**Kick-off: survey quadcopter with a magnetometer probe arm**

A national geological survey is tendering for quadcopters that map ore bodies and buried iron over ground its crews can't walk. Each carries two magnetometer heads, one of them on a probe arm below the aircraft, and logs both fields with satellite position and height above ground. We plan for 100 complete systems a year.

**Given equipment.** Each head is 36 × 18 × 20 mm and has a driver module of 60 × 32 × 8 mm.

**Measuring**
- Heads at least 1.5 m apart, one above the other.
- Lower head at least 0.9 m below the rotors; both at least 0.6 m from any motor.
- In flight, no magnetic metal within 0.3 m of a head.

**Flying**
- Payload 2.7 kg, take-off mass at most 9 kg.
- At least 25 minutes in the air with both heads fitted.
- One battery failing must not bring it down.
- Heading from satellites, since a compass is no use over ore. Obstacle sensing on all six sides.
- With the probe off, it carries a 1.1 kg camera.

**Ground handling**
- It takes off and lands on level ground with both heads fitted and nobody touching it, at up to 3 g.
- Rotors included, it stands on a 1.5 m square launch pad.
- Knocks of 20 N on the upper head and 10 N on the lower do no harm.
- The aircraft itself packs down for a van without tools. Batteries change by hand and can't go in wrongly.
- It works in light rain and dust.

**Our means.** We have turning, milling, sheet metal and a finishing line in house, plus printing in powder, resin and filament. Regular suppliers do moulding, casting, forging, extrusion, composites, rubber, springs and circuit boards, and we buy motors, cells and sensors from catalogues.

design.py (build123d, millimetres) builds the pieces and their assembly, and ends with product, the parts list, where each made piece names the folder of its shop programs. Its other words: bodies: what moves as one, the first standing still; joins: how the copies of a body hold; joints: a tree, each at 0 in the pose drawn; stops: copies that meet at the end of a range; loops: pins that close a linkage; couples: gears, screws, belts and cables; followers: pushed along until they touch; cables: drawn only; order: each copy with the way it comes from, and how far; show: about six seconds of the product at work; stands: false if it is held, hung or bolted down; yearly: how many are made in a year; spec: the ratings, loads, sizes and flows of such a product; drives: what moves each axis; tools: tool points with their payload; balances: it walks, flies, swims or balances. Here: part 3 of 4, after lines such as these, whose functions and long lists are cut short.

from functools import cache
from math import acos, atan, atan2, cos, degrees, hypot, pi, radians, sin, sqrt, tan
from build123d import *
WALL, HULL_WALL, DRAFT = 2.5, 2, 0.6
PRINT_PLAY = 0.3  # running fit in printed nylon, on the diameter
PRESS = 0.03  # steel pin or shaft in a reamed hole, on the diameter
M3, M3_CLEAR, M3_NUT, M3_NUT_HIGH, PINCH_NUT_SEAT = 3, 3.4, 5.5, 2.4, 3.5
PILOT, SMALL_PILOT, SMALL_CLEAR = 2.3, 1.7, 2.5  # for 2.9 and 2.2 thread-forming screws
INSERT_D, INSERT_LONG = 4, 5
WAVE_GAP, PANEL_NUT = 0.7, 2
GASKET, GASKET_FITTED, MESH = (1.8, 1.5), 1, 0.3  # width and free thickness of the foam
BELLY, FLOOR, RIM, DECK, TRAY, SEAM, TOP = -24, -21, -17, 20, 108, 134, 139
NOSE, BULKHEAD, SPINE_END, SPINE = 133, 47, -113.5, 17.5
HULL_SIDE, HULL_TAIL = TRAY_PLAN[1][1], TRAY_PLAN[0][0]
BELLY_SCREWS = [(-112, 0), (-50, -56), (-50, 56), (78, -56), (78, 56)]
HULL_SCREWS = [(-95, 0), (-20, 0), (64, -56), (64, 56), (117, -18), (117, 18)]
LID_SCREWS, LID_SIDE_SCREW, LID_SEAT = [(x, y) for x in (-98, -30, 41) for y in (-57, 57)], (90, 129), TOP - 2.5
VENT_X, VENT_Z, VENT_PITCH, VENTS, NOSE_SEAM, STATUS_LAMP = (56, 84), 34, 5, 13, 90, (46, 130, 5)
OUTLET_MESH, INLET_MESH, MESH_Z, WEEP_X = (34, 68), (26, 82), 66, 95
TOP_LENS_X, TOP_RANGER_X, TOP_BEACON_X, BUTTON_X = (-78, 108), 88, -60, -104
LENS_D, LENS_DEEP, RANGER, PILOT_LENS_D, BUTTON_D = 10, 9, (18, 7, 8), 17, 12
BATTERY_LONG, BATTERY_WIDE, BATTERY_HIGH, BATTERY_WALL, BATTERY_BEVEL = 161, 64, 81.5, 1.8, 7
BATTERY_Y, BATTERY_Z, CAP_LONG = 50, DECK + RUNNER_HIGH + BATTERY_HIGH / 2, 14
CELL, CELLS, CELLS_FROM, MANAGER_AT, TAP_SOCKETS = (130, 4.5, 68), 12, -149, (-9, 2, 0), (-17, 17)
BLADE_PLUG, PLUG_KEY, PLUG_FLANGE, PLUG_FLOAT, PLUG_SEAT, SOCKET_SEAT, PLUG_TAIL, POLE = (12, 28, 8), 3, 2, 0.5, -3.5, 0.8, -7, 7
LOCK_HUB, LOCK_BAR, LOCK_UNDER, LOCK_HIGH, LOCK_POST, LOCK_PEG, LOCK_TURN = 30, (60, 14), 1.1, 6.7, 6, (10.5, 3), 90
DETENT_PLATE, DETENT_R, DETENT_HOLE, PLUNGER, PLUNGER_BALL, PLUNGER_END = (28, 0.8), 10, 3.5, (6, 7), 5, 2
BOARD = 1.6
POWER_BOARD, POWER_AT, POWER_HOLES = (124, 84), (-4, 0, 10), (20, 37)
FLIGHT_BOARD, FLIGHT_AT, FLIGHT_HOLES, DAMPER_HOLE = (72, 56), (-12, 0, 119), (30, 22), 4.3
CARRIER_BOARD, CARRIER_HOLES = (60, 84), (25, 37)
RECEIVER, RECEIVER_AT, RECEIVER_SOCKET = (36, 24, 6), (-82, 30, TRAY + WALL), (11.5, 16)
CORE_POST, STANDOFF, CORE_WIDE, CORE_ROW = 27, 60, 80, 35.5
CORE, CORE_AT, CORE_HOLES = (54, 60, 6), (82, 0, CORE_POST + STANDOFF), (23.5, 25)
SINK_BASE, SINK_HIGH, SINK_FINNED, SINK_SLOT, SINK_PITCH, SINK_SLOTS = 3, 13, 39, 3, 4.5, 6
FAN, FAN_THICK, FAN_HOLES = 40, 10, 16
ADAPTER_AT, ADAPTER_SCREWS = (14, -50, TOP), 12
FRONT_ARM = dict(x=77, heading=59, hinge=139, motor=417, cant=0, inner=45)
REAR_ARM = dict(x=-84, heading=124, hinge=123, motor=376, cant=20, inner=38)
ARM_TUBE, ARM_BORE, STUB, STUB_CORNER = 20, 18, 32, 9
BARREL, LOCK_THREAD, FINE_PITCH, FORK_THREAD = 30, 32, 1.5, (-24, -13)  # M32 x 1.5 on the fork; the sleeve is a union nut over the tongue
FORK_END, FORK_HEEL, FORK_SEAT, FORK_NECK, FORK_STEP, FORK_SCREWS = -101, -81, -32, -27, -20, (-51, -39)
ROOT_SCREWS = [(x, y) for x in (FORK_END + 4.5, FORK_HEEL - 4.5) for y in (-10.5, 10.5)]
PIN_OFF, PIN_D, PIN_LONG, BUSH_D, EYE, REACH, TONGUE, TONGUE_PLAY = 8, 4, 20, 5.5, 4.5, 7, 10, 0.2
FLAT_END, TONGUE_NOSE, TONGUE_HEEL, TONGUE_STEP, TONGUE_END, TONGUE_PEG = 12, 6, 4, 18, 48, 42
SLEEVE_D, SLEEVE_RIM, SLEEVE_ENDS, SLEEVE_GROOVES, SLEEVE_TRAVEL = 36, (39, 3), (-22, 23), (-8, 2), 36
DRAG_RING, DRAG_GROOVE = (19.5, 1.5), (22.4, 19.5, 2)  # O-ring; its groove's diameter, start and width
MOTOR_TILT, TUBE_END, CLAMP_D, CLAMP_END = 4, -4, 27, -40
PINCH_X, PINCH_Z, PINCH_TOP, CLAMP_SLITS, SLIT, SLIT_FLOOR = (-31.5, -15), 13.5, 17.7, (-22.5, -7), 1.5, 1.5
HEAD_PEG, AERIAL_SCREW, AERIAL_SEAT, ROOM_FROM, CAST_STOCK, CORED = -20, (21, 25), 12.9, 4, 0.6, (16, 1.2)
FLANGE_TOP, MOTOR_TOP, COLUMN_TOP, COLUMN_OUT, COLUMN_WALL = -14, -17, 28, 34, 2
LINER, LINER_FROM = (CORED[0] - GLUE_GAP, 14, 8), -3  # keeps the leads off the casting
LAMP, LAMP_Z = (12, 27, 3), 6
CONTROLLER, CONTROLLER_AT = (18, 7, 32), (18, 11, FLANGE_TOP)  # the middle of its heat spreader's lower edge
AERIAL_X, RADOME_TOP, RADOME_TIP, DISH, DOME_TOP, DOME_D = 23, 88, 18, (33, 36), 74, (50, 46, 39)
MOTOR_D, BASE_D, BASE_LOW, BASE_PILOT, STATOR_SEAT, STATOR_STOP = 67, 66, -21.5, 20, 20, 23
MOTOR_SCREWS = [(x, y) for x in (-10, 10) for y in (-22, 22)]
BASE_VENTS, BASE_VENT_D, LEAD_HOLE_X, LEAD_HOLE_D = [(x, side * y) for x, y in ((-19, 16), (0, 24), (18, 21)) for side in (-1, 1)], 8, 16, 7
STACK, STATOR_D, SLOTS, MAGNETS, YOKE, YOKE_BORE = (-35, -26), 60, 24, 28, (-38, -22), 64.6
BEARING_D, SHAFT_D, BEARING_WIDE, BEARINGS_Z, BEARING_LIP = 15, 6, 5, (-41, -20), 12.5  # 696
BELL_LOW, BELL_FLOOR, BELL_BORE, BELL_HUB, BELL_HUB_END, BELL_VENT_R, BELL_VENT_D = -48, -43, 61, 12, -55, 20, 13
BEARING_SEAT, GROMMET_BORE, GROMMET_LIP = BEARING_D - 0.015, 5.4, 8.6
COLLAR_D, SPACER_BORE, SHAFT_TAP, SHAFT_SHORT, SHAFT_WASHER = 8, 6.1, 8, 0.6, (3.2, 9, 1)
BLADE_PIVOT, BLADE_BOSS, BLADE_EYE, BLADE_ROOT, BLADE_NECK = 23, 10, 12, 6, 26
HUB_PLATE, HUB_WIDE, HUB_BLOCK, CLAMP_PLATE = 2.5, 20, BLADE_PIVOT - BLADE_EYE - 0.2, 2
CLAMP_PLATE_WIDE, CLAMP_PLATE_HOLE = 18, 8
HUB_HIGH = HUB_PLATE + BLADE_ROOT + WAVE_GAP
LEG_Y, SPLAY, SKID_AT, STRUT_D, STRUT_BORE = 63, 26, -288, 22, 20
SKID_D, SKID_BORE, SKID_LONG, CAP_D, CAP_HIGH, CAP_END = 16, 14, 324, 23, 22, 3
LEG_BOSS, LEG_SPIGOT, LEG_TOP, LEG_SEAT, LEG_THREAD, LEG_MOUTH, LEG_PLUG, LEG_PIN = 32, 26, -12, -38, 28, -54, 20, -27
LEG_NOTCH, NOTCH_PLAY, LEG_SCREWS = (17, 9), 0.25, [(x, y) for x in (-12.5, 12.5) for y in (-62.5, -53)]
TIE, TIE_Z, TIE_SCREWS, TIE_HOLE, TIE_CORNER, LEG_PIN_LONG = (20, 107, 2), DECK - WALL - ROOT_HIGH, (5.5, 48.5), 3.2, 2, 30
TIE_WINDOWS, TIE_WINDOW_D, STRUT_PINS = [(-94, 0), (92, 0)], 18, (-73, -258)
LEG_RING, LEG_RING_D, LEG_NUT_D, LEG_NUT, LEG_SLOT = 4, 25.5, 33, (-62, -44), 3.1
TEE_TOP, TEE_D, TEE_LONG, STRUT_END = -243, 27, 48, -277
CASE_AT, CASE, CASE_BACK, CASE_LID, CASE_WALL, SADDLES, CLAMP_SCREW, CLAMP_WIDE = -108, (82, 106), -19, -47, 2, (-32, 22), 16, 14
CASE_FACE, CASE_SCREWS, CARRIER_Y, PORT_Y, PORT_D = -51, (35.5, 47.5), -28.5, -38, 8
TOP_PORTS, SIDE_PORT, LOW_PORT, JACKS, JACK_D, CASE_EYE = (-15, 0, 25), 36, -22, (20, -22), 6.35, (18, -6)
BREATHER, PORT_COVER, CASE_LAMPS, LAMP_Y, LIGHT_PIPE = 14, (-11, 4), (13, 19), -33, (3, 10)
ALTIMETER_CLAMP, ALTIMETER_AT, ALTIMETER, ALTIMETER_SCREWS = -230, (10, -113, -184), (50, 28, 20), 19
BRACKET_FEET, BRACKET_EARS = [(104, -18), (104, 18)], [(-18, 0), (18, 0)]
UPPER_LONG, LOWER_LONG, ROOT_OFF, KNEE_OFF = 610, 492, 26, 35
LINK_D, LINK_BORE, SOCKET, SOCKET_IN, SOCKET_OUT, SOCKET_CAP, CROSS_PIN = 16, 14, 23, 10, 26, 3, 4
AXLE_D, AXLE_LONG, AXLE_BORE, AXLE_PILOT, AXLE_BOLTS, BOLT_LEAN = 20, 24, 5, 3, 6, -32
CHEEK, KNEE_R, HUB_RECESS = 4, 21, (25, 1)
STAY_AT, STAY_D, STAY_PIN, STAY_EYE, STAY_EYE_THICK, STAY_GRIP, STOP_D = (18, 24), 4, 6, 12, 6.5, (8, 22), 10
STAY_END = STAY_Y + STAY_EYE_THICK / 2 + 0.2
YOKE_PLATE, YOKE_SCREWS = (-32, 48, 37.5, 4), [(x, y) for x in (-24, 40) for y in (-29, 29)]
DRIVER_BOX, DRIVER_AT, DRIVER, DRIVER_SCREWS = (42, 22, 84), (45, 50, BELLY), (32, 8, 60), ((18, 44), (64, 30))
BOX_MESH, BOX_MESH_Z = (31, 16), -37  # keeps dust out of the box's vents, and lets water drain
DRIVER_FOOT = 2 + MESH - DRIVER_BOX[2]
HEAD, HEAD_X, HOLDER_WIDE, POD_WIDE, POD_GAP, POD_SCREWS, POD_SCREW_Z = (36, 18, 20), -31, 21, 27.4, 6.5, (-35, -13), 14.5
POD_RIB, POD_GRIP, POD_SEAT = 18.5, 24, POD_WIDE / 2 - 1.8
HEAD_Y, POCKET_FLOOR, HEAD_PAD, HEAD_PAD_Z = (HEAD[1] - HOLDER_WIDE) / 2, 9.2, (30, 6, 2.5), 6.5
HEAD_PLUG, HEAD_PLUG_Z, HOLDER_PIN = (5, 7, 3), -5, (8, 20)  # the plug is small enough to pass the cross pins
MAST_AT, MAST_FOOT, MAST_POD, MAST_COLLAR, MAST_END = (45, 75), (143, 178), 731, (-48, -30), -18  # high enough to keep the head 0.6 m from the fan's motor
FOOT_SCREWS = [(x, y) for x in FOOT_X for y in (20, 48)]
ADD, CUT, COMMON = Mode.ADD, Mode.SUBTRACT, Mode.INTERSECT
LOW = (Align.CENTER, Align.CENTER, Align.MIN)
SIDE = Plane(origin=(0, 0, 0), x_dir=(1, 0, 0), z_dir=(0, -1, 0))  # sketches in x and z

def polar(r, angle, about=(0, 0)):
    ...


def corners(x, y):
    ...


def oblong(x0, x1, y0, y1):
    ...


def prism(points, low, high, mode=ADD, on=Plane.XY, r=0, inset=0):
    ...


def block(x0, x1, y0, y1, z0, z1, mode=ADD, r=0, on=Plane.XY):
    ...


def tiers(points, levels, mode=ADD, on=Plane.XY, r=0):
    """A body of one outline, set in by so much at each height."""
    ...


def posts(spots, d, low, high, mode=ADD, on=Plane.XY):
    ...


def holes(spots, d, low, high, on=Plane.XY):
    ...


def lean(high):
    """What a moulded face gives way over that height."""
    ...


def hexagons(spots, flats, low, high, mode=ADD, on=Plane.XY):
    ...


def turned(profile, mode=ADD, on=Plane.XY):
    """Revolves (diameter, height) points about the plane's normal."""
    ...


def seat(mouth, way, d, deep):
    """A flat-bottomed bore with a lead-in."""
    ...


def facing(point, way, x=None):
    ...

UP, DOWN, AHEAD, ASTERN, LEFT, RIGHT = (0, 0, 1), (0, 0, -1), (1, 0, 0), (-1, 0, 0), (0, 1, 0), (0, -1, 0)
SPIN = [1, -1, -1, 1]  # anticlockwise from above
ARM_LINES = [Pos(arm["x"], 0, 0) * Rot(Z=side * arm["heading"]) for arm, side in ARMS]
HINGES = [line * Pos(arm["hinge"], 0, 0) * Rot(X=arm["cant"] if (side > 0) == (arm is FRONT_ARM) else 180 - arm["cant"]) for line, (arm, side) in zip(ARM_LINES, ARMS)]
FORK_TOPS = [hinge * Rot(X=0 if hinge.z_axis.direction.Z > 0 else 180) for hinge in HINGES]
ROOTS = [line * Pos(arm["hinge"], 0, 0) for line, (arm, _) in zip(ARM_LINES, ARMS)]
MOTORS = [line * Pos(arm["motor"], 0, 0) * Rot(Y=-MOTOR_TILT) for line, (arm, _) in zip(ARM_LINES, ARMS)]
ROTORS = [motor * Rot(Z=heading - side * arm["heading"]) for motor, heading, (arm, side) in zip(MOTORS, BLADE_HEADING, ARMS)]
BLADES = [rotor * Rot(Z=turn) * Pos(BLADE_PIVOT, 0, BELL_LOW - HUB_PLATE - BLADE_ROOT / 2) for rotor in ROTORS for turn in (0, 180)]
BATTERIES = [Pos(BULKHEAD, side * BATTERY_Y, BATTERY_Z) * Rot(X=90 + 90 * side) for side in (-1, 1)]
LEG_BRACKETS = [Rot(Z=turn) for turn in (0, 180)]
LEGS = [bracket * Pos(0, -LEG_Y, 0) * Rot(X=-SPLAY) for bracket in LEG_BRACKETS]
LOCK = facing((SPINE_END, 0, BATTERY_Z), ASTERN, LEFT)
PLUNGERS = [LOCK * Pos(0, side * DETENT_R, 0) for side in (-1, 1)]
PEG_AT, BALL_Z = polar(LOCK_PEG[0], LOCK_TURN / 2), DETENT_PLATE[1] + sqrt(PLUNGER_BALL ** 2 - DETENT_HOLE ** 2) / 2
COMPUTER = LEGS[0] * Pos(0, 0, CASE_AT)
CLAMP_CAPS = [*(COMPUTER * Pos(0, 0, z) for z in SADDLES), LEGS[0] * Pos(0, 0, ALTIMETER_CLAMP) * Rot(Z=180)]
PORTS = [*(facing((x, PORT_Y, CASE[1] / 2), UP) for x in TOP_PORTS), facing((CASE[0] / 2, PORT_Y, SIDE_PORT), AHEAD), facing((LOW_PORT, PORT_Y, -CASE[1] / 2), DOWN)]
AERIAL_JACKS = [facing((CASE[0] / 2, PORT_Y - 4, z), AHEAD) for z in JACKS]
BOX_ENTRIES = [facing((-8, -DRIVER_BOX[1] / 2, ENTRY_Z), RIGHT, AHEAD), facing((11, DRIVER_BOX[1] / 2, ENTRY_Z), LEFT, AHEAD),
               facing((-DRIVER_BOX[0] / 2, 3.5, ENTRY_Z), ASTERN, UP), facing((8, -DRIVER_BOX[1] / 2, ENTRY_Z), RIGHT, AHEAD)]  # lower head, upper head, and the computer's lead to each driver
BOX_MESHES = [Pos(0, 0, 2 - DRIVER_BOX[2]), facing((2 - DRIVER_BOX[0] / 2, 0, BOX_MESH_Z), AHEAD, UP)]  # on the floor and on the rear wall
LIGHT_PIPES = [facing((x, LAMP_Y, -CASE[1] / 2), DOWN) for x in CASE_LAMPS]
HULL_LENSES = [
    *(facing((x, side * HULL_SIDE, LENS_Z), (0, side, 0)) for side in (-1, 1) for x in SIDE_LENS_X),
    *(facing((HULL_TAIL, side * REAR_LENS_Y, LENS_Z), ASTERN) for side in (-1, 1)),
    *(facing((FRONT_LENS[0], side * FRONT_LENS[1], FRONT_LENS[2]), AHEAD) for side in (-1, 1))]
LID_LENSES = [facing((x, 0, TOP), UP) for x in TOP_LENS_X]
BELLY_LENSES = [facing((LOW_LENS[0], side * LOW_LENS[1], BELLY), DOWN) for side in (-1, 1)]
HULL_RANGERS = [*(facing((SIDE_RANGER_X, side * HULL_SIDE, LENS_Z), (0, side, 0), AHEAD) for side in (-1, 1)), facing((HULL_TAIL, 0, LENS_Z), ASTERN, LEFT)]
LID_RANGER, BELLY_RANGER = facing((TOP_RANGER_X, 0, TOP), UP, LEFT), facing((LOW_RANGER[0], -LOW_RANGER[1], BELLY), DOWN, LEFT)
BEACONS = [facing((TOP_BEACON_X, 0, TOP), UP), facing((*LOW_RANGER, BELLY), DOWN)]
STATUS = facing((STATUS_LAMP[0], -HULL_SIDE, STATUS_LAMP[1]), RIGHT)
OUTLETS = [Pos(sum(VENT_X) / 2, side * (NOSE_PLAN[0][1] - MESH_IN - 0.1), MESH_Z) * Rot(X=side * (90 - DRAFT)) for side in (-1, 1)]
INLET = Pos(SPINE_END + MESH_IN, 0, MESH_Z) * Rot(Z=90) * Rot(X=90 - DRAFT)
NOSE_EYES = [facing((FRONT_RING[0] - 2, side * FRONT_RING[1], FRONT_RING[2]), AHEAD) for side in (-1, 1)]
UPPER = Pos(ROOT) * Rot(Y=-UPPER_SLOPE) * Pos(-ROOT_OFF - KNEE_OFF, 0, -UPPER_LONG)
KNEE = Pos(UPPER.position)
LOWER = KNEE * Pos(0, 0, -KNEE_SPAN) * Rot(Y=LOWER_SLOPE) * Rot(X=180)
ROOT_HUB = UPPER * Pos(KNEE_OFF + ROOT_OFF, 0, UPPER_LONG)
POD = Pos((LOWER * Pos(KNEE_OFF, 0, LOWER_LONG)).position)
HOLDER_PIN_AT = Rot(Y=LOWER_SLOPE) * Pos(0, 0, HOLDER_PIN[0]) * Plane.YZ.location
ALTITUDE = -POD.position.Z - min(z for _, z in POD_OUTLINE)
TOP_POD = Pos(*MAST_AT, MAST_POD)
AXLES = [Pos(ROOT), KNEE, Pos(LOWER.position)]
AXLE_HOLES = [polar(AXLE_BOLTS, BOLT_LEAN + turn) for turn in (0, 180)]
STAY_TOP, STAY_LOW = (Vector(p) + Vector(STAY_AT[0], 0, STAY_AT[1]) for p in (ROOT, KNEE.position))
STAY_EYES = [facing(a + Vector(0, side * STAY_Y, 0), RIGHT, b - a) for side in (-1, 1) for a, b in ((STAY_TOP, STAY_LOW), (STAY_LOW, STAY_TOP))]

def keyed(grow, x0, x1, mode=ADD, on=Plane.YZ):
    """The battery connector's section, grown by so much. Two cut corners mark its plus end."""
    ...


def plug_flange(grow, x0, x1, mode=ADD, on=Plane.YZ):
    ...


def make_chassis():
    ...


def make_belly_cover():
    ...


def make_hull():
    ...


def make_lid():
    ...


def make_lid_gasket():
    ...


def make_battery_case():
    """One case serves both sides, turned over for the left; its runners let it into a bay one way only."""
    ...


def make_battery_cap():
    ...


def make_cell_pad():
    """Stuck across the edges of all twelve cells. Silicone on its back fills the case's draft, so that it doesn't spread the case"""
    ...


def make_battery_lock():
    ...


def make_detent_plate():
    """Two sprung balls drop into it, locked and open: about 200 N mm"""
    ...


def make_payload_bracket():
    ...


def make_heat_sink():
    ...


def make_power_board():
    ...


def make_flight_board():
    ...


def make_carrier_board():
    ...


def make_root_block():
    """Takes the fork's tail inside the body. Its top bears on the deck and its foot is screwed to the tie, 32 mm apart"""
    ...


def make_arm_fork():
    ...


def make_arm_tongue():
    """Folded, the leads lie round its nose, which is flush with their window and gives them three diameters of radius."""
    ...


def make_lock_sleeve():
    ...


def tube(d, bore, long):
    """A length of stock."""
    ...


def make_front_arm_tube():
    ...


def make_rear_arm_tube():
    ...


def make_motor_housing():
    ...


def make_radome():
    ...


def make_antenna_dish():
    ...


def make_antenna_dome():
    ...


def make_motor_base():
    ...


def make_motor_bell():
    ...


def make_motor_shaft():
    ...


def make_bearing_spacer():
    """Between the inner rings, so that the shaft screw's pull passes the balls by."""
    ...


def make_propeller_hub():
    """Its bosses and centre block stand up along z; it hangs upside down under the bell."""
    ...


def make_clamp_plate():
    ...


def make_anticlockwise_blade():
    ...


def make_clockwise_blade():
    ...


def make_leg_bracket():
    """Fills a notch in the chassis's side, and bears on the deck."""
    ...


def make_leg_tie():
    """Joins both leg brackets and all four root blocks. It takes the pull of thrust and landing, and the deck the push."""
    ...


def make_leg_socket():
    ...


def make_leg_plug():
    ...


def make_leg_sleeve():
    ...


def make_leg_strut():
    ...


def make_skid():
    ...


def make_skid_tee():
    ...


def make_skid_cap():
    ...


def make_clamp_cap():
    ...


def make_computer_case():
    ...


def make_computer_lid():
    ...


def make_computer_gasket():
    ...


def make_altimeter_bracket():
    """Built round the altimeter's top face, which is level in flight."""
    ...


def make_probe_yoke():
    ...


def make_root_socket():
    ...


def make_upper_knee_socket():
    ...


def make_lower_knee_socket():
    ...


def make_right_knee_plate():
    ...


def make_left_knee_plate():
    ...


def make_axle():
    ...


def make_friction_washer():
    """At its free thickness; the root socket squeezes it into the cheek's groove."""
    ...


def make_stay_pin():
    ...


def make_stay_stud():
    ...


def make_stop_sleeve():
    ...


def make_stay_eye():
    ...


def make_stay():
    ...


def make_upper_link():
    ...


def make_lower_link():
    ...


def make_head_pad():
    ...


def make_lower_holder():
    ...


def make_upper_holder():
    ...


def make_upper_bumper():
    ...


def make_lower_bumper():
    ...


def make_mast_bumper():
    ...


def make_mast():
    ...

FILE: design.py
def make_mast_foot():
    low, top = MAST_FOOT[0] - TOP, MAST_FOOT[1] - TOP
    spots = [(x - MAST_AT[0], y - MAST_AT[1]) for x, y in FOOT_SCREWS]
    with BuildPart() as part:
        prism([(-23, -61), (23, -61), (23, -20), (10, 4), (-10, 4), (-23, -20)], 0, low, r=5)
        turned([(0, 0), (24, 0), (24, top - 4), (21, top), (0, top)])
        for side in (-1, 1):
            prism([(-58, low - 1), (-4, low - 1), (-4, top - 9), (-9, top - 9)], *sorted((side * 4, side * 8)), on=Plane.YZ)
        block(-8, 8, 8, 17, top - 16, top - 4, r=2)
        seat((0, 0, top), DOWN, LINK_D + 0.1, top - low)
        holes([(0, 0)], LINK_BORE - 2, 0, low)
        block(-0.6, 0.6, 0, 18, 12, top, CUT)
        holes([(12.5, top - 10)], M3_CLEAR, -14, 14, Plane.YZ)
        holes([(12.5, top - 10)], 6.4, 6, 16, Plane.YZ)
        hexagons([(12.5, top - 10)], M3_NUT + PRINT_PLAY, -16, -PINCH_NUT_SEAT, CUT, Plane.YZ)
        holes(spots, M3_CLEAR, 0, low)
    return part.part


def make_driver_box():
    x, y, deep = DRIVER_BOX[0] / 2, DRIVER_BOX[1] / 2, DRIVER_BOX[2]
    spots = [(a - DRIVER_AT[0], b - DRIVER_AT[1]) for a, b in DRIVER_SCREWS]
    with BuildPart() as part:
        tiers(oblong(-x, x, -y, y), [(-deep, 2), (2 - deep, 0), (0, 0)], r=3)
        for a, b in spots:
            posts([(a, b)], 10, -4, 0)
            block(*((a, 1 - x, b - 5, b + 5) if a < 0 else (a - 5, x, b, 1 - y)), -4, 0)
        block(2 - x, x - 2, 2 - y, y - 2, 2 - deep, 0, CUT)
        for side in (-1, 1):
            block(side * (DRIVER[0] / 2 + 0.1), side * (x - 1), 1 - y, y - 1, 1 - deep, 20 - deep)
        holes(spots, M3_CLEAR, -4, 0)
        for place in BOX_ENTRIES:
            holes([(0, 0)], PORT_D + PRINT_PLAY, -2.5, 1, Plane(place))
        block(-14, 14, -0.9, 0.9, -deep, 2 - deep, CUT)  # air comes in below and leaves behind
        with Locations(*[(-x, 0, z) for z in (-26, -30, -34, -38)]):
            Box(5, 12, 1.6, mode=CUT)
    return part.part


# Bought units
def lens_unit(d, deep, bezel, dome=0.0):
    with BuildPart() as part:
        turned([(0, -deep), (d - 1, -deep), (d, 0.5 - deep), (d, 0), (bezel, 0), (bezel - 1, 1.5), (d - 2, 1.5), (d - 3, 0.6 + dome), (0, 1 + dome)])
    return part.part


def make_ranger():
    x, y = RANGER[0] / 2, RANGER[1] / 2
    with BuildPart() as part:
        block(-x, x, -y, y, -RANGER[2], 0, r=2)
        block(-x - 1, x + 1, -y - 1.2, y + 1.2, 0, 1, r=4)
        holes([(-5, 0), (5, 0)], 6, 0.4, 1)
    return part.part


def make_cell_pack():
    with BuildPart() as part:
        for k in range(CELLS):
            block(0, CELL[0], -(k + 1) * CELL[1], -k * CELL[1], -CELL[2] / 2, CELL[2] / 2, r=1)
    return part.part


def make_management_board():
    with BuildPart() as part:
        block(-24, 24, -32, 32, 0, BOARD, r=2)
        holes(corners(20, 28), SMALL_CLEAR, 0, BOARD)
        with GridLocations(8, 40, 4, 2), Locations((0, 0, BOARD)):
            Box(6, 7, 1.2, align=LOW)
        block(-5, 5, -5, 5, BOARD, BOARD + 1.4)
        block(TAP_SOCKETS[0] - 2, TAP_SOCKETS[0] + 2, -15, 15, BOARD, BOARD + 3)  # 13 cell taps
        block(TAP_SOCKETS[1] - 2, TAP_SOCKETS[1] + 2, -3, 3, BOARD, BOARD + 3)  # thermistor
    return part.part


def make_battery_plug():
    with BuildPart() as part:
        keyed(0, PLUG_TAIL, BLADE_PLUG[2])
        chamfer(part.edges().group_by(Axis.X)[-1], 1.2)
        plug_flange(0, PLUG_SEAT, PLUG_SEAT + PLUG_FLANGE)
    return part.part


def make_battery_socket():
    with BuildPart() as part:
        keyed(PLUG_FLANGE, SOCKET_SEAT, BLADE_PLUG[2] + 4)
        plug_flange(0, SOCKET_SEAT - PLUG_FLANGE, SOCKET_SEAT)
        keyed(0.2, SOCKET_SEAT - PLUG_FLANGE, BLADE_PLUG[2] + 0.5, CUT)
    return part.part


def make_plunger():
    with BuildPart() as part:
        posts([(0, 0)], PLUNGER[0], LOCK_UNDER, LOCK_UNDER + PLUNGER[1])
        holes([(0, 0)], PLUNGER_BALL + 0.1, LOCK_UNDER, LOCK_UNDER + PLUNGER[1] - PLUNGER_END)
    return part.part


def make_ball(d):
    with BuildPart() as part:
        Sphere(d / 2)
    return part.part


def make_core_module():
    with BuildPart() as part:
        block(-CORE[0] / 2, CORE[0] / 2, -CORE_WIDE / 2, CORE_WIDE / 2, 0, BOARD, r=2)
        block(-19, 19, -24, 24, BOARD, CORE[2], r=2)
        for side in (-1, 1):  # rows of sockets that face the open top
            block(2 - CORE[0] / 2, CORE[0] / 2 - 2, side * CORE_ROW - 2.5, side * CORE_ROW + 2.5, BOARD, BOARD + 3)
        block(-CORE[0] / 2, 5 - CORE[0] / 2, -14, 14, BOARD, BOARD + 4)
        posts(corners(*CORE_HOLES), 5.5, BOARD, CORE[2])
        holes(corners(*CORE_HOLES), 3.2, 0, CORE[2])
    return part.part


def make_standoff():
    with BuildPart() as part:
        hexagons([(0, 0)], M3_NUT, 0, STANDOFF)
        posts([(0, 0)], M3, -INSERT_LONG, 0)
        holes([(0, 0)], M3, STANDOFF - 10, STANDOFF)
    return part.part


def make_fan():
    with BuildPart() as part:
        block(-FAN / 2, FAN / 2, -FAN / 2, FAN / 2, 0, FAN_THICK, r=3)
        holes([(0, 0)], FAN - 2, 0, FAN_THICK)
        posts([(0, 0)], 19, 0, FAN_THICK - 1)
        with Locations((0, 0, 0.75)):
            Box(FAN - 1, 2, 1.5)
            Box(2, FAN - 1, 1.5)
        with PolarLocations(13.5, 7), Locations((0, 0, 5.5)):
            Box(9.5, 7, 0.8, rotation=(35, 0, 0))
        holes(corners(FAN_HOLES, FAN_HOLES), M3_CLEAR, 0, FAN_THICK)
    return part.part


def make_lead_liner():
    return tube(*LINER)


def make_grommet(bore, d, wall, lip_d, lip):
    with BuildPart() as part:
        turned([(bore, -lip), (lip_d, -lip), (lip_d, 0), (d, 0), (d, wall), (lip_d, wall), (lip_d, wall + lip), (bore, wall + lip)])
    return part.part


def make_port_socket():
    with BuildPart() as part:
        block(-6, 6, -3.5, 3.5, -9, 0)
        block(-4.3, 4.3, -1.4, 1.4, -6.5, 0, CUT, 1.3)  # USB-C
    return part.part


def make_port_adapter():
    over = -HULL_SIDE - 1 - ADAPTER_AT[1]
    with BuildPart() as part:
        prism([(-17, 0), (18, 0), (18, 10), (-20, 10), (-20, 6)], -8, -over, on=SIDE, r=1.5)
        block(3, 20, over - 10, over, -17, 10, r=2)
        block(3, 18, over - 2, over + 2, 1, 9)
        block(-4.15, 4.15, -1.25, 1.25, -6.2, 0, r=1.2)  # USB-C
        holes([(side * ADAPTER_SCREWS, 0) for side in (-1, 1)], M3_CLEAR, 0, 10)
        holes([(side * ADAPTER_SCREWS, 0) for side in (-1, 1)], 6.2, 5, 10)
    return part.part


def make_stator():
    low, top = STACK
    with BuildPart() as part:
        posts([(0, 0)], 34, low, top)
        with Locations((0, 0, (low + top) / 2)):
            with PolarLocations(22.7, SLOTS):
                Box(12, 2.6, top - low)
            with PolarLocations(23.5, SLOTS):
                Box(9, 4.4, top - low + 6)
            with PolarLocations(STATOR_D / 2 - 0.85, SLOTS):
                Box(1.4, 6, top - low)
        holes([(0, 0)], STATOR_SEAT, low, top)
        holes([polar(13.8, a) for a in range(30, 360, 60)], 4, low, top)
    return part.part


def make_magnet_ring():
    with BuildPart() as part:
        turned([(YOKE_BORE, YOKE[0]), (MOTOR_D, YOKE[0]), (MOTOR_D, YOKE[1]), (YOKE_BORE, YOKE[1])])
        with Locations((0, 0, sum(STACK) / 2)), PolarLocations(STATOR_D / 2 + 1.4, MAGNETS):
            Box(2, 5.6, STACK[1] - STACK[0])
    return part.part


def make_speed_controller():
    """Heat spreader, transistors, board and capacitors."""
    half, thick, high = CONTROLLER[0] / 2, CONTROLLER[1], CONTROLLER[2]
    with BuildPart() as part:
        block(-half, half, -1, 0, 0, high)
        with Locations(*[(x, -1.5, z) for x in (-4, 4) for z in (6, 16, 26)]):
            Box(5, 1, 6)
        block(-half, half, -2 - BOARD, -2, 0, high)
        block(2 - half, half - 2, -thick, -2 - BOARD, 1, high - 2)
    return part.part


def make_arm_lamp():
    with BuildPart() as part:
        block(-LAMP[0] / 2, LAMP[0] / 2, -LAMP[1] / 2, LAMP[1] / 2, 0.5 - LAMP[2], 0.5, r=3, on=Plane.YZ)
    return part.part


def make_box(x, y, z, r=0):
    with BuildPart() as part:
        block(-x / 2, x / 2, -y / 2, y / 2, 0, z, r=r)
    return part.part


def make_sensor_head():
    x, (deep, wide, high) = HEAD[0] / 2, HEAD_PLUG
    with BuildPart() as part:
        block(-x, x, -HEAD[1] / 2, HEAD[1] / 2, -HEAD[2] / 2, HEAD[2] / 2, r=1)
        block(x - deep, x, -HEAD_Y - wide / 2, wide / 2 - HEAD_Y, HEAD_PLUG_Z - high / 2, HEAD_PLUG_Z + high / 2, CUT)
    return part.part


def make_light_pipe():
    d, long = LIGHT_PIPE
    with BuildPart() as part:
        turned([(0, -long), (d, -long), (d, 0), (d + 1.5, 0), (d, 1), (0, 1)])
    return part.part

def make_o_ring(bore, cord):
    with BuildPart() as part:
        Torus((bore + cord) / 2, cord / 2)
    return part.part


def make_set_screw(long):
    with BuildPart() as part:
        turned([(0, -long), (0.77 * M3, -long), (M3, 0.12 * M3 - long), (M3, 0), (0, 0)])
        hexagons([(0, 0)], 1.5, -0.39 * long, 0, CUT)
    return part.part


def make_plug():
    """Circular socket with its locking plug."""
    with BuildPart() as part:
        turned([(0, -8), (PORT_D, -8), (PORT_D, 0), (11, 0), (11, 2), (9, 2), (9, 4), (10.5, 4), (10.5, 11), (9, 12), (6, 20), (0, 20)])
    return part.part


def make_aerial_jack():
    with BuildPart() as part:  # SMA
        turned([(0, -5), (JACK_D, -5), (JACK_D, 0), (9, 0), (9, 2), (JACK_D, 2), (JACK_D, 7), (4.6, 7), (4.6, 5), (0, 5)])
    return part.part


def make_altimeter():
    x, y, deep = ALTIMETER[0] / 2, ALTIMETER[1] / 2, ALTIMETER[2]
    with BuildPart() as part:
        block(-x, x, -y, y, -deep, 0, r=6)
        posts([(-13, 0), (13, 0)], 19, -deep - 18, -deep)
        holes([(-13, 0), (13, 0)], 15, -deep - 18, -deep - 14)
        holes([(side * ALTIMETER_SCREWS, 0) for side in (-1, 1)], M3, -7, 0)
    return part.part


def make_ring(bore, d, high):
    with BuildPart() as part:
        turned([(bore, 0), (d, 0), (d, high), (bore, high)])
    return part.part


def make_dowel(d, long):
    with BuildPart() as part:
        turned([(0, 0), (0.8 * d, 0), (d, 0.1 * d), (d, long - 0.1 * d), (0.8 * d, long), (0, long)])
    return part.part


@cache
def make_screw(kind, d, long):
    head, high = {"cap": (5.5, 3), "button": (5.7, 1.65), "tapping": (1.9 * d, 0.83 * d)}[kind]
    crown = {"cap": 0.9, "button": 0.5}.get(kind, 0.65)
    tip = [(0, -long), (0.2 * d, -long), (d, 0.8 * d - long)] if kind == "tapping" else [(0, -long), (0.77 * d, -long), (d, 0.12 * d - long)]
    with BuildPart() as part:
        turned([*tip, (d, 0), (head, 0), (head, high * (0.9 if kind == "cap" else 0.2 if kind == "button" else 0.5)), (head * crown, high), (0, high)])
        if kind in ("cap", "button"):
            hexagons([(0, 0)], 2.5 if kind == "cap" else 2, high * 0.45, high, CUT)
        else:
            with Locations((0, 0, high)):
                Box(d, 0.2 * d, high, mode=CUT)
                Box(0.2 * d, d, high, mode=CUT)
    return part.part


def make_panel_nut(d, flats):
    with BuildPart() as part:
        hexagons([(0, 0)], flats, -PANEL_NUT, 0)
        holes([(0, 0)], d, -PANEL_NUT, 0)
    return part.part


def make_lock_nut():
    with BuildPart() as part:
        hexagons([(0, 0)], M3_NUT, 0, M3_NUT_HIGH)
        posts([(0, 0)], 5.2, M3_NUT_HIGH, 4)
        holes([(0, 0)], M3, 0, 5)
    return part.part


AIR = Pos(0, 0, ALTITUDE)


def copies(piece, places):
    return [AIR * place * piece for place in places]


def spots(points, z, way=UP, on=Location()):
    return [on * facing((x, y, z), way, AHEAD) for x, y in points]


def across(on, points, y):
    """Places at x, z on a side face, looking outward."""
    return [on * facing((x, y, z), LEFT if y > 0 else RIGHT, AHEAD) for x, z in points]


ALONG_X = Rot(Y=90)
HERE = Location()
ADAPTER_SPOTS = [(ADAPTER_AT[0] + side * ADAPTER_SCREWS, ADAPTER_AT[1]) for side in (-1, 1)]
PINCHES = [motor * Rot(Y=MOTOR_TILT) * Pos(x, 0, PINCH_Z) for motor in MOTORS for x in PINCH_X]
MAST_PINCHES = [Pos(MAST_AT[0], MAST_AT[1] + 12.5, MAST_FOOT[1] - 10) * Rot(Z=90), TOP_POD * Pos(0, 13.5, sum(MAST_COLLAR) / 2 - 1) * Rot(Z=90)]
POD_BOLTS = [*(POD * Pos(x, 0, z) for z in (POD_SCREW_Z, -POD_SCREW_Z) for x in POD_SCREWS), *(TOP_POD * Pos(x, 0, POD_SCREW_Z) for x in POD_SCREWS)]
STAY_ENDS = [facing(p + Vector(0, side * STAY_END, 0), (0, side, 0)) for p in (STAY_TOP, STAY_LOW) for side in (-1, 1)]
BOLT_SEAT = AXLE_LONG / 2 + CHEEK - HUB_RECESS[1]
CARRIER = COMPUTER * Pos(0, CARRIER_Y, 0) * SIDE.location
STACKS = [battery * Pos(CELLS_FROM, BATTERY_WIDE / 2 - BATTERY_WALL - lean(CELLS_FROM + CAP_LONG), 0) * Rot(Z=DRAFT) for battery in BATTERIES]
CELL_PADS = [stack * facing((CELL[0] / 2, -CELLS * CELL[1] / 2, side * CELL[2] / 2), (0, 0, side), AHEAD) for stack in STACKS for side in (-1, 1)]
MANAGERS = [battery * facing(MANAGER_AT, ASTERN, LEFT) for battery in BATTERIES]
POWER = Pos(POWER_AT) * Rot(X=180)
SINK = Pos(CORE_AT) * Pos(0, 0, CORE[2])
CORE_FEET = spots(corners(*CORE_HOLES), CORE_POST, on=Pos(CORE_AT[0], 0, 0))
HEAD_PEGS = [motor * Rot(Y=MOTOR_TILT) * facing((HEAD_PEG, 0, -18), DOWN) for motor in MOTORS]
TONGUE_PEGS = [top * facing((TONGUE_PEG, 0, -ARM_TUBE / 2 + 0.1), DOWN) for top in FORK_TOPS]

if __name__ == "__main__":
    tapping, long_tapping = (make_screw("tapping", 2.9, long) for long in (9.5, 13))
    small_tapping, button_6, button_8, cap_10 = make_screw("tapping", 2.2, 6.5), make_screw("button", M3, 6), make_screw("button", M3, 8), make_screw("cap", M3, 10)
    cap_16 = make_screw("cap", M3, 16)
    nut, insert, wide_washer = make_lock_nut(), make_ring(M3, INSERT_D, -INSERT_LONG), make_ring(3.2, 9, 0.8)
    right_blade, left_blade = make_anticlockwise_blade(), make_clockwise_blade()
    assembly = Compound(children=[
        AIR * make_chassis(),  # Chassis-1
        AIR * make_belly_cover(),  # Belly cover-1
        AIR * make_hull(),  # Hull-1
        AIR * make_lid(),  # Lid-1
        AIR * Pos(0, 0, SEAM) * make_lid_gasket(),  # Lid gasket-1
        *copies(make_box(*OUTLET_MESH, MESH), OUTLETS),  # Outlet mesh
        AIR * INLET * make_box(*INLET_MESH, MESH),  # Inlet mesh-1
        AIR * STATUS * lens_unit(STATUS_LAMP[2], 5, 7, 0.5),  # Status lamp-1
        AIR * Pos(RECEIVER_AT) * make_box(*RECEIVER, 1),  # Satellite receiver-1
        AIR * make_payload_bracket(),  # Payload bracket-1
        *copies(tapping, spots(BELLY_SCREWS, BELLY, DOWN)),  # Belly screw
        *copies(tapping, spots(HULL_SCREWS, DECK - WALL, DOWN)),  # Hull screw
        *copies(tapping, spots(LID_SCREWS, LID_SEAT) + across(HERE, [LID_SIDE_SCREW], -HULL_SIDE) + across(HERE, [LID_SIDE_SCREW], HULL_SIDE)),  # Lid screw
        *copies(long_tapping, spots(BRACKET_FEET, BELLY - 3, DOWN)),  # Bracket foot screw
        *copies(tapping, [facing((NOSE + 3, *ear), AHEAD) for ear in BRACKET_EARS]),  # Bracket nose screw
        *copies(insert, spots(YOKE_SCREWS + list(DRIVER_SCREWS), BELLY, DOWN)),  # Belly insert
        *copies(insert, spots(FOOT_SCREWS + ADAPTER_SPOTS, TOP)),  # Lid insert
        *copies(lens_unit(LENS_D, LENS_DEEP, 13), HULL_LENSES + LID_LENSES + BELLY_LENSES),  # Vision camera
        *copies(make_ranger(), [*HULL_RANGERS, LID_RANGER, BELLY_RANGER]),  # Infrared ranger
        *copies(lens_unit(LENS_D, LENS_DEEP, 14, 3), BEACONS),  # Beacon
        AIR * NOSE_EYES[0] * lens_unit(PILOT_LENS_D, 16, 20),  # Pilot camera-1
        AIR * NOSE_EYES[1] * lens_unit(PILOT_LENS_D, 12, 20),  # Front ranger-1
        AIR * Pos(BUTTON_X, 0, TOP) * lens_unit(BUTTON_D, 12, 15, 1),  # Power button-1
        AIR * Pos(BUTTON_X, 0, TOP - 2) * make_panel_nut(BUTTON_D, 14),  # Button nut-1
        AIR * POWER * make_power_board(),  # Power board-1
        *copies(tapping, spots(corners(*POWER_HOLES), BOARD, on=POWER)),  # Power board screw
        AIR * Pos(FLIGHT_AT) * make_flight_board(),  # Flight board-1
        *copies(make_grommet(M3, DAMPER_HOLE, BOARD, 7, 2), spots(corners(*FLIGHT_HOLES), 0, on=Pos(FLIGHT_AT))),  # Board damper
        *copies(long_tapping, spots(corners(*FLIGHT_HOLES), BOARD + 2, on=Pos(FLIGHT_AT))),  # Flight board screw
        *copies(insert, CORE_FEET),  # Deck insert
        *copies(make_standoff(), CORE_FEET),  # Computer standoff
        AIR * Pos(CORE_AT) * make_core_module(),  # Vision computer-1
        AIR * SINK * make_heat_sink(),  # Heat sink-1
        *copies(cap_16, spots(corners(*CORE_HOLES), SINK_BASE, on=SINK)),  # Heat sink screw
        AIR * SINK * Pos(0, 0, SINK_HIGH) * make_fan(),  # Fan-1
        *copies(cap_16, spots(corners(FAN_HOLES, FAN_HOLES), SINK_HIGH + FAN_THICK, on=SINK)),  # Fan screw
        AIR * Pos(ADAPTER_AT) * make_port_socket(),  # Expansion socket-1
        AIR * Pos(ADAPTER_AT) * make_port_adapter(),  # Expansion adapter-1
        *copies(cap_10, spots(ADAPTER_SPOTS, TOP + 5)),  # Adapter screw
        *copies(make_battery_case(), BATTERIES),  # Battery case
        *copies(make_battery_cap(), BATTERIES),  # Battery cap
        *copies(make_cell_pack(), STACKS),  # Cell pack
        *copies(make_cell_pad(), CELL_PADS),  # Cell pad
        *copies(make_management_board(), MANAGERS),  # Management board
        *copies(small_tapping, [p for m in MANAGERS for p in spots(corners(20, 28), BOARD, on=m)]),  # Management screw
        *copies(make_battery_plug(), BATTERIES),  # Battery plug
        *copies(make_battery_socket(), BATTERIES),  # Battery socket
        AIR * LOCK * make_battery_lock(),  # Battery lock-1
        AIR * LOCK * make_detent_plate(),  # Detent plate-1
        *copies(make_plunger(), PLUNGERS),  # Detent plunger
        *copies(make_ball(PLUNGER_BALL), [p * Pos(0, 0, BALL_Z) for p in PLUNGERS]),  # Detent ball
        AIR * LOCK * Pos(0, 0, LOCK_HIGH) * wide_washer,  # Lock washer-1
        AIR * LOCK * Pos(0, 0, LOCK_HIGH + 0.8) * tapping,  # Lock screw-1
        *copies(make_root_block(), ROOTS),  # Root block
        *copies(button_8, [p for root in ROOTS for p in spots(ROOT_SCREWS, TIE_Z - TIE[2], DOWN, root)]),  # Root screw
        *copies(make_arm_fork(), HINGES),  # Arm fork
        *copies(button_8, [top * facing((x, 0, side * STUB / 2), (0, 0, side)) for side in (1, -1) for top in FORK_TOPS for x in FORK_SCREWS]),  # Fork screw
        *copies(make_dowel(PIN_D, PIN_LONG), [h * Pos(0, PIN_OFF, -PIN_LONG / 2) for h in HINGES]),  # Hinge pin
        *copies(make_ring(PIN_D - PRESS, BUSH_D + 0.06, TONGUE), [h * Pos(0, PIN_OFF, -TONGUE / 2) for h in HINGES]),  # Hinge bush
        *copies(make_arm_tongue(), HINGES),  # Arm tongue
        *copies(make_lock_sleeve(), HINGES),  # Lock sleeve
        *copies(make_o_ring(*DRAG_RING), [h * Pos(DRAG_GROOVE[1] + DRAG_GROOVE[2] / 2, 0, 0) * ALONG_X for h in HINGES]),  # Sleeve ring
        *copies(make_set_screw(3), TONGUE_PEGS),  # Tongue set screw
        *copies(make_set_screw(10), HEAD_PEGS),  # Housing set screw
        *copies(make_front_arm_tube(), [line * Pos(FRONT_ARM["hinge"] + TONGUE_STEP, 0, 0) * ALONG_X for line in ARM_LINES[:2]]),  # Front arm tube
        *copies(make_rear_arm_tube(), [line * Pos(REAR_ARM["hinge"] + TONGUE_STEP, 0, 0) * ALONG_X for line in ARM_LINES[2:]]),  # Rear arm tube
        *copies(make_motor_housing(), MOTORS),  # Motor housing
        *copies(make_screw("cap", M3, 14), [p * facing((0, -6, 0), RIGHT, AHEAD) for p in PINCHES + MAST_PINCHES]),  # Pinch screw
        *copies(nut, [p * facing((0, PINCH_NUT_SEAT, 0), LEFT, AHEAD) for p in PINCHES + MAST_PINCHES]),  # Pinch nut
        *copies(make_speed_controller(), [m * Pos(CONTROLLER_AT) for m in MOTORS]),  # Speed controller
        *copies(make_arm_lamp(), [m * Pos(COLUMN_OUT, 0, LAMP_Z) for m in MOTORS]),  # Arm lamp
        *copies(make_lead_liner(), [m * facing((LINER_FROM, 0, CORED[1]), AHEAD) for m in MOTORS]),  # Lead liner
        *copies(make_radome(), MOTORS[:2]),  # Radome
        *copies(make_box(1, 12, 48), [m * Pos(AERIAL_X, 0, RADOME_TOP - 52) for m in MOTORS[:2]]),  # Radio antenna
        *copies(make_antenna_dish(), MOTORS[2:]),  # Antenna dish
        *copies(make_antenna_dome(), [m * Pos(AERIAL_X, 0, 0) for m in MOTORS[2:]]),  # Antenna dome
        *copies(make_dowel(30, 32), [m * Pos(AERIAL_X, 0, DISH[1] - 1) for m in MOTORS[2:]]),  # Satellite antenna
        *copies(small_tapping, [p for m in MOTORS for side in (-1, 1) for p in across(m, [AERIAL_SCREW], side * AERIAL_SEAT)]),  # Cover screw
        *copies(make_motor_base(), MOTORS),  # Motor base
        *copies(button_8, [p for m in MOTORS for p in spots(MOTOR_SCREWS, FLANGE_TOP, on=m)]),  # Motor screw
        *copies(make_grommet(GROMMET_BORE, LEAD_HOLE_D, MOTOR_TOP - BASE_LOW, GROMMET_LIP, 1), [m * Pos(LEAD_HOLE_X, 0, BASE_LOW) for m in MOTORS]),  # Lead grommet
        *copies(make_stator(), MOTORS),  # Stator
        *copies(make_ring(11, BEARING_D, BEARING_WIDE), [m * Pos(0, 0, z) for m in MOTORS for z in BEARINGS_Z]),  # Bearing outer ring
        *copies(make_ring(SHAFT_D, 8.9, BEARING_WIDE), [m * Pos(0, 0, z) for m in MOTORS for z in BEARINGS_Z]),  # Bearing inner ring
        *copies(make_bearing_spacer(), ROTORS),  # Bearing spacer
        *copies(make_motor_shaft(), ROTORS),  # Motor shaft
        *copies(make_ring(*SHAFT_WASHER), [r * Pos(0, 0, BEARINGS_Z[1] + BEARING_WIDE) for r in ROTORS]),  # Shaft washer
        *copies(button_8, [r * Pos(0, 0, BEARINGS_Z[1] + BEARING_WIDE + SHAFT_WASHER[2]) for r in ROTORS]),  # Shaft screw
        *copies(make_motor_bell(), ROTORS),  # Motor bell
        *copies(make_magnet_ring(), ROTORS),  # Magnet ring
        *copies(make_propeller_hub(), [r * Pos(0, 0, BELL_LOW) * Rot(X=180) for r in ROTORS]),  # Propeller hub
        *copies(make_clamp_plate(), [r * Pos(0, 0, BELL_LOW - HUB_HIGH - CLAMP_PLATE) for r in ROTORS]),  # Clamp plate
        *copies(cap_16, [p for r in ROTORS for p in spots([(BLADE_PIVOT, 0), (-BLADE_PIVOT, 0)], BELL_LOW - HUB_HIGH - CLAMP_PLATE, DOWN, r)]),  # Propeller screw
        *copies(make_ring(BLADE_BOSS + 0.4, CLAMP_PLATE_WIDE, WAVE_GAP), [b * Pos(0, 0, -BLADE_ROOT / 2 - WAVE_GAP) for b in BLADES]),  # Blade wave washer
        *copies(right_blade, [b for k, b in enumerate(BLADES) if SPIN[k // 2] > 0]),  # Anticlockwise blade
        *copies(left_blade, [b for k, b in enumerate(BLADES) if SPIN[k // 2] < 0]),  # Clockwise blade
        *copies(make_leg_bracket(), LEG_BRACKETS),  # Leg bracket
        *copies(long_tapping, [p for bracket in LEG_BRACKETS for p in spots(LEG_SCREWS, DECK, on=bracket)]),  # Leg screw
        AIR * Pos(0, 0, TIE_Z - TIE[2]) * make_leg_tie(),  # Leg tie-1
        *copies(long_tapping, spots(corners(*TIE_SCREWS), TIE_Z - TIE[2], DOWN)),  # Tie screw
        *copies(make_leg_socket(), LEGS),  # Leg socket
        *copies(make_dowel(M3, LEG_PIN_LONG), [leg * Pos(-LEG_PIN_LONG / 2, 0, LEG_PIN) * ALONG_X for leg in LEGS]),  # Leg pin
        *copies(make_leg_plug(), LEGS),  # Leg plug
        *copies(make_leg_sleeve(), LEGS),  # Leg sleeve
        *copies(make_leg_strut(), [leg * Pos(0, 0, STRUT_END) for leg in LEGS]),  # Leg strut
        *copies(make_dowel(M3, STRUT_D), [leg * Pos(-STRUT_D / 2, 0, STRUT_PINS[0]) * ALONG_X for leg in LEGS]),  # Plug pin
        *copies(make_dowel(M3, TEE_D - 1), [leg * Pos((1 - TEE_D) / 2, 0, STRUT_PINS[1]) * ALONG_X for leg in LEGS]),  # Tee pin
        *copies(make_skid_tee(), [leg * Pos(0, 0, SKID_AT) for leg in LEGS]),  # Skid tee
        *copies(make_skid(), [leg * Pos(-SKID_LONG / 2, 0, SKID_AT) * ALONG_X for leg in LEGS]),  # Skid
        *copies(make_skid_cap(), [leg * facing((side * SKID_LONG / 2, 0, SKID_AT), (side, 0, 0)) for leg in LEGS for side in (-1, 1)]),  # Skid cap
        AIR * COMPUTER * make_computer_case(),  # Computer case-1
        AIR * COMPUTER * make_computer_lid(),  # Computer lid-1
        AIR * COMPUTER * Pos(0, CASE_LID, 0) * SIDE.location * make_computer_gasket(),  # Computer gasket-1
        AIR * COMPUTER * facing((CASE_EYE[0], CASE_FACE + 0.8, CASE_EYE[1]), RIGHT) * make_ring(0, BREATHER, MESH),  # Breather-1
        *copies(make_light_pipe(), [COMPUTER * p for p in LIGHT_PIPES]),  # Light pipe
        *copies(small_tapping, across(COMPUTER, corners(*CASE_SCREWS), CASE_FACE + 1.8)),  # Computer lid screw
        AIR * CARRIER * make_carrier_board(),  # Carrier board-1
        *copies(tapping, spots(corners(*CARRIER_HOLES), BOARD, on=CARRIER)),  # Carrier screw
        *copies(make_plug(), [COMPUTER * p for p in PORTS]),  # Computer plug
        *copies(make_aerial_jack(), [COMPUTER * p for p in AERIAL_JACKS]),  # Aerial jack
        *copies(make_panel_nut(PORT_D, 10), [COMPUTER * p * Pos(0, 0, -CASE_WALL) for p in PORTS]),  # Plug nut
        *copies(make_panel_nut(JACK_D, 8), [COMPUTER * p * Pos(0, 0, -CASE_WALL) for p in AERIAL_JACKS]),  # Jack nut
        *copies(make_clamp_cap(), CLAMP_CAPS),  # Clamp cap
        *copies(long_tapping, [p for cap in CLAMP_CAPS for p in across(cap, [(-CLAMP_SCREW, 0), (CLAMP_SCREW, 0)], 5.5)]),  # Clamp screw
        AIR * Pos(ALTIMETER_AT) * make_altimeter_bracket(),  # Altimeter bracket-1
        AIR * Pos(ALTIMETER_AT) * make_altimeter(),  # Altimeter-1
        *copies(button_8, spots([(-ALTIMETER_SCREWS, 0), (ALTIMETER_SCREWS, 0)], 3, on=Pos(ALTIMETER_AT))),  # Altimeter screw
        AIR * make_probe_yoke(),  # Probe yoke-1
        *copies(cap_10, spots(YOKE_SCREWS + list(DRIVER_SCREWS), BELLY - YOKE_PLATE[3], DOWN)),  # Kit screw
        AIR * ROOT_HUB * make_root_socket(),  # Root socket-1
        AIR * UPPER * Pos(KNEE_OFF, 0, -SOCKET_IN) * make_upper_link(),  # Upper link-1
        AIR * UPPER * make_upper_knee_socket(),  # Upper knee socket-1
        AIR * KNEE * make_right_knee_plate(),  # Right knee plate-1
        AIR * KNEE * make_left_knee_plate(),  # Left knee plate-1
        AIR * LOWER * make_lower_knee_socket(),  # Lower knee socket-1
        AIR * LOWER * Pos(KNEE_OFF, 0, -SOCKET_IN) * make_lower_link(),  # Lower link-1
        *copies(make_dowel(CROSS_PIN, SOCKET - 1), [link * Pos(KNEE_OFF, (SOCKET - 1) / 2, z) * SIDE.location for link, z in ((UPPER, UPPER_LONG), (UPPER, 0), (LOWER, 0))]),  # Cross pin
        *copies(make_axle(), [a * SIDE.location for a in AXLES]),  # Axle
        *copies(make_screw("button", M3, 35), [p for a in AXLES for p in across(a, AXLE_HOLES, -BOLT_SEAT)]),  # Axle bolt
        *copies(nut, [p for a in AXLES for p in across(a, AXLE_HOLES, BOLT_SEAT)]),  # Axle nut
        *copies(make_friction_washer(), [p for side in (-1, 1) for p in across(AXLES[0], [(0, 0)], side * SOCKET / 2)]),  # Friction washer
        AIR * facing(STAY_TOP, LEFT) * make_stay_pin(),  # Stay pin-1
        AIR * facing(STAY_TOP - Vector(0, SOCKET / 2, 0), LEFT) * make_stop_sleeve(),  # Stop sleeve-1
        *copies(make_stay_stud(), [facing(STAY_LOW, way) for way in (RIGHT, LEFT)]),  # Stay stud
        *copies(wide_washer, STAY_ENDS),  # Stay washer
        *copies(button_6, [p * Pos(0, 0, 0.8) for p in STAY_ENDS]),  # Stay screw
        *copies(make_stay_eye(), STAY_EYES),  # Stay eye
        *copies(make_stay(), [eye * Pos(STAY_GRIP[0], 0, 0) * ALONG_X for eye in STAY_EYES[::2]]),  # Stay
        AIR * POD * make_lower_holder(),  # Lower holder-1
        AIR * POD * make_upper_bumper(),  # Upper bumper-1
        AIR * POD * make_lower_bumper(),  # Lower bumper-1
        AIR * POD * HOLDER_PIN_AT * Pos(0, 0, -HOLDER_PIN[1] / 2) * make_dowel(M3, HOLDER_PIN[1]),  # Holder pin-1
        *copies(make_sensor_head(), [pod * Pos(HEAD_X, HEAD_Y, 0) for pod in (POD, TOP_POD)]),  # Sensor head
        *copies(make_box(*HEAD_PLUG), [pod * Pos(HEAD_X + (HEAD[0] - HEAD_PLUG[0]) / 2, 0, HEAD_PLUG_Z - HEAD_PLUG[2] / 2) for pod in (POD, TOP_POD)]),  # Head plug
        *copies(make_head_pad(), [pod * facing((HEAD_X, POCKET_FLOOR, HEAD_PAD_Z), RIGHT, AHEAD) for pod in (POD, TOP_POD)]),  # Head pad
        *copies(tapping, [p for bolt in POD_BOLTS for side in (-1, 1) for p in across(bolt, [(0, 0)], side * POD_SEAT)]),  # Pod screw
        AIR * Pos(*MAST_AT, TOP) * make_mast_foot(),  # Mast foot-1
        *copies(cap_10, spots(FOOT_SCREWS, MAST_FOOT[0])),  # Mast screw
        AIR * Pos(*MAST_AT, MAST_FOOT[0]) * make_mast(),  # Mast-1
        AIR * TOP_POD * make_upper_holder(),  # Upper holder-1
        AIR * TOP_POD * make_mast_bumper(),  # Mast bumper-1
        AIR * Pos(DRIVER_AT) * make_driver_box(),  # Driver box-1
        *copies(make_plug(), [Pos(DRIVER_AT) * p for p in BOX_ENTRIES]),  # Box plug
        *copies(make_panel_nut(PORT_D, 10), [Pos(DRIVER_AT) * p * Pos(0, 0, -2) for p in BOX_ENTRIES]),  # Box nut
        *copies(make_box(*BOX_MESH, MESH), [Pos(DRIVER_AT) * p for p in BOX_MESHES]),  # Box mesh
        *copies(make_box(*DRIVER, 1), [Pos(DRIVER_AT) * Pos(0, side * (DRIVER_BOX[1] - 4 - DRIVER[1]) / 2, DRIVER_FOOT) for side in (-1, 1)]),  # Sensor driver
    ])


def spot(place, *point):
    return [round(v, 3) for v in (AIR * place * Pos(*point)).position]


def way(place, *direction):
    return [round(v, 5) for v in ((place * Pos(*direction)).position - place.position).normalized()]


def named(piece, *numbers):
    return [f"{piece}-{n}" for n in numbers]


def run(piece, count, set_number=1):
    """The copies that belong to one arm, leg or battery."""
    return named(piece, *range((set_number - 1) * count + 1, set_number * count + 1))

def each(number, *pieces):
    return [f"{piece}-{number}" for piece in pieces]


def put(what, place=HERE, direction=UP, travel=40):
    return {"put": [what] if isinstance(what, str) else what, "from": way(place, *direction), "travel": travel}


def group(name, first, *steps):
    return {"group": name, "steps": [{"put": [first]}, *steps]}


def made(name, material, finish, **more):
    return {name: {"folder": name.lower().replace(" ", "_"), "material": material, "finish": finish, **more}}


def bought(name, what, finish=None, grams=None, material=None, **more):
    return {name: {"bought": what, **{key: v for key, v in (("finish", finish), ("grams", grams), ("material", material)) if v}, **more}}


def thread(male, d, pitch, a, b):
    return {"male": male, "d": d, "pitch": pitch, "from": list(a), "to": list(b)}


def tapped(points, low, high):
    return [thread(False, M3, 0.5, (x, y, low), (x, y, high)) for x, y in points]


def cable(d, finish, *points):
    """Each point: body, place, position and heading in that place."""
    return {"d": d, "finish": finish, "through": [[body, spot(place, *at), way(place, *heading)] for body, place, at, heading in points]}


def fixed(*points, place=HERE, body="airframe"):
    return [(body, place, at, heading) for at, heading in points]


def hanging(*points):
    """Points of a free loop, each heading the way that its neighbours give."""
    return [("airframe", HERE, b, tuple((Vector(c) - Vector(b)).normalized() + (Vector(b) - Vector(a)).normalized())) for a, b, c in zip(points, points[1:], points[2:])]


GREY, DARK, BLACK, RED, CARBON, ANODISED = "#6a6d76 plastic", "#3f4149 plastic", "#1c1c1f plastic", "#ee1630 plastic", "#26272b plastic", "black anodised"
ALUMINIUM, CAST, TITANIUM = "aluminium 6061-T6", "aluminium A356", "titanium grade 2"
CARBON_STOCK, LAMINATE = "carbon fibre in epoxy, 100 GPa along the axis: roll-wrapped twill tube, pultruded rod", "phenolic laminate"
PRINTED = {
    GREY: ["Lid", "Radome", "Antenna dome"],
    DARK: ["Belly cover", "Leg bracket", "Antenna dish", "Skid tee", "Computer case", "Computer lid"],
    BLACK: ["Battery lock", "Payload bracket", "Clamp cap", "Altimeter bracket", "Probe yoke", "Root socket", "Upper knee socket", "Lower knee socket", "Right knee plate",
            "Left knee plate", "Stay eye", "Lower holder", "Upper holder", "Mast foot", "Driver box"],
    CARBON: ["Battery cap"],
    RED: ["Upper bumper", "Lower bumper", "Mast bumper"]}
TUBES = ["Front arm tube", "Rear arm tube", "Leg strut", "Skid", "Upper link", "Lower link", "Mast", "Stay"]
lock_thread = lambda male: thread(male, LOCK_THREAD, FINE_PITCH, (FORK_THREAD[0] if male else SLEEVE_ENDS[0], 0, 0), (FORK_THREAD[1], 0, 0))
leg_thread = lambda male: thread(male, LEG_THREAD, FINE_PITCH, (0, 0, LEG_MOUTH), (0, 0, LEG_NUT[1]))
panel = lambda male, d, pitch, long: [thread(male, d, round(pitch, 3), (0, 0, 0), (0, 0, -long))]
PIECES = [
    *(made(name, "PA12", finish) for finish, names in PRINTED.items() for name in names),
    made("Chassis", "PA6-GF30", DARK), made("Hull", "PC-ABS V0", GREY), made("Battery case", "PC-ABS V0", CARBON),
    *(made(name, LAMINATE, CARBON, stock=CARBON_STOCK) for name in TUBES), made("Motor housing", CAST, "#3f4149 paint"),
    made("Arm fork", ALUMINIUM, ANODISED, threads=[lock_thread(True)]), made("Arm tongue", ALUMINIUM, ANODISED), made("Lock sleeve", ALUMINIUM, ANODISED, threads=[lock_thread(False)]),
    made("Leg socket", ALUMINIUM, ANODISED, threads=[leg_thread(True)]), made("Leg plug", ALUMINIUM, ANODISED), made("Leg sleeve", ALUMINIUM, ANODISED, threads=[leg_thread(False)]),
    *(made(name, ALUMINIUM, ANODISED) for name in ("Motor base", "Motor bell", "Propeller hub", "Clamp plate", "Heat sink", "Leg tie", "Root block")),
    made("Detent plate", "stainless steel 304", "stainless steel"),
    made("Bearing spacer", ALUMINIUM, "aluminium"), made("Motor shaft", "stainless steel 420", "stainless steel"),
    *(made(name, "PA6-GF30", "#4a4b50 plastic") for name in ("Anticlockwise blade", "Clockwise blade")),
    made("Skid cap", "rubber EPDM", "black rubber"), made("Stop sleeve", "rubber EPDM", "black rubber"), made("Friction washer", "felt", "black felt"),
    *(made(name, "foam", "black foam") for name in ("Head pad", "Cell pad", "Lid gasket", "Computer gasket")),
    made("Axle", "acetal (POM)", BLACK), made("Stay pin", "brass C360", "brass"), made("Stay stud", "brass C360", "brass"),
    *(made(name, "FR4", "green") for name in ("Power board", "Flight board", "Carrier board")),
    *(bought(name, "TAPPING 2.9x9.5", "blackened steel") for name in ("Belly screw", "Hull screw", "Lid screw", "Bracket nose screw", "Lock screw", "Power board screw", "Carrier screw")),
    *(bought(name, "TAPPING 2.9x13", "blackened steel") for name in ("Bracket foot screw", "Clamp screw", "Flight board screw", "Leg screw", "Tie screw")),
    *(bought(name, "TAPPING 2.2x6.5", "blackened steel") for name in ("Management screw", "Computer lid screw", "Cover screw")),
    # Every machine screw that has no locking nut goes in with thread locker.
    *(bought(name, "ISO7380 M3x8", "blackened steel") for name in ("Fork screw", "Root screw", "Motor screw", "Shaft screw", "Altimeter screw")),
    bought("Propeller screw", "ISO4762 M3x16", "blackened steel"), bought("Tongue set screw", "ISO4026 M3x3"), bought("Housing set screw", "ISO4026 M3x10"),
    *(bought(name, "ISO4762 M3x10", material=TITANIUM) for name in ("Kit screw", "Mast screw", "Adapter screw")),
    *(bought(name, "INSERT M3x5") for name in ("Belly insert", "Lid insert", "Deck insert")),
    *(bought(name, "BEARING 696") for name in ("Bearing outer ring", "Bearing inner ring")),
    bought("Pinch screw", "ISO4762 M3x14", material=TITANIUM), bought("Pinch nut", "ISO10511 M3", material=TITANIUM),
    bought("Heat sink screw", "ISO4762 M3x16"), bought("Fan screw", "ISO4762 M3x16"), bought("Sleeve ring", "ORING 19.5x1.5", material="rubber EPDM"),
    bought("Shaft washer", "DIN 7349 thick washer 3.2 x 9 x 1", "stainless steel", material="stainless steel 304"),
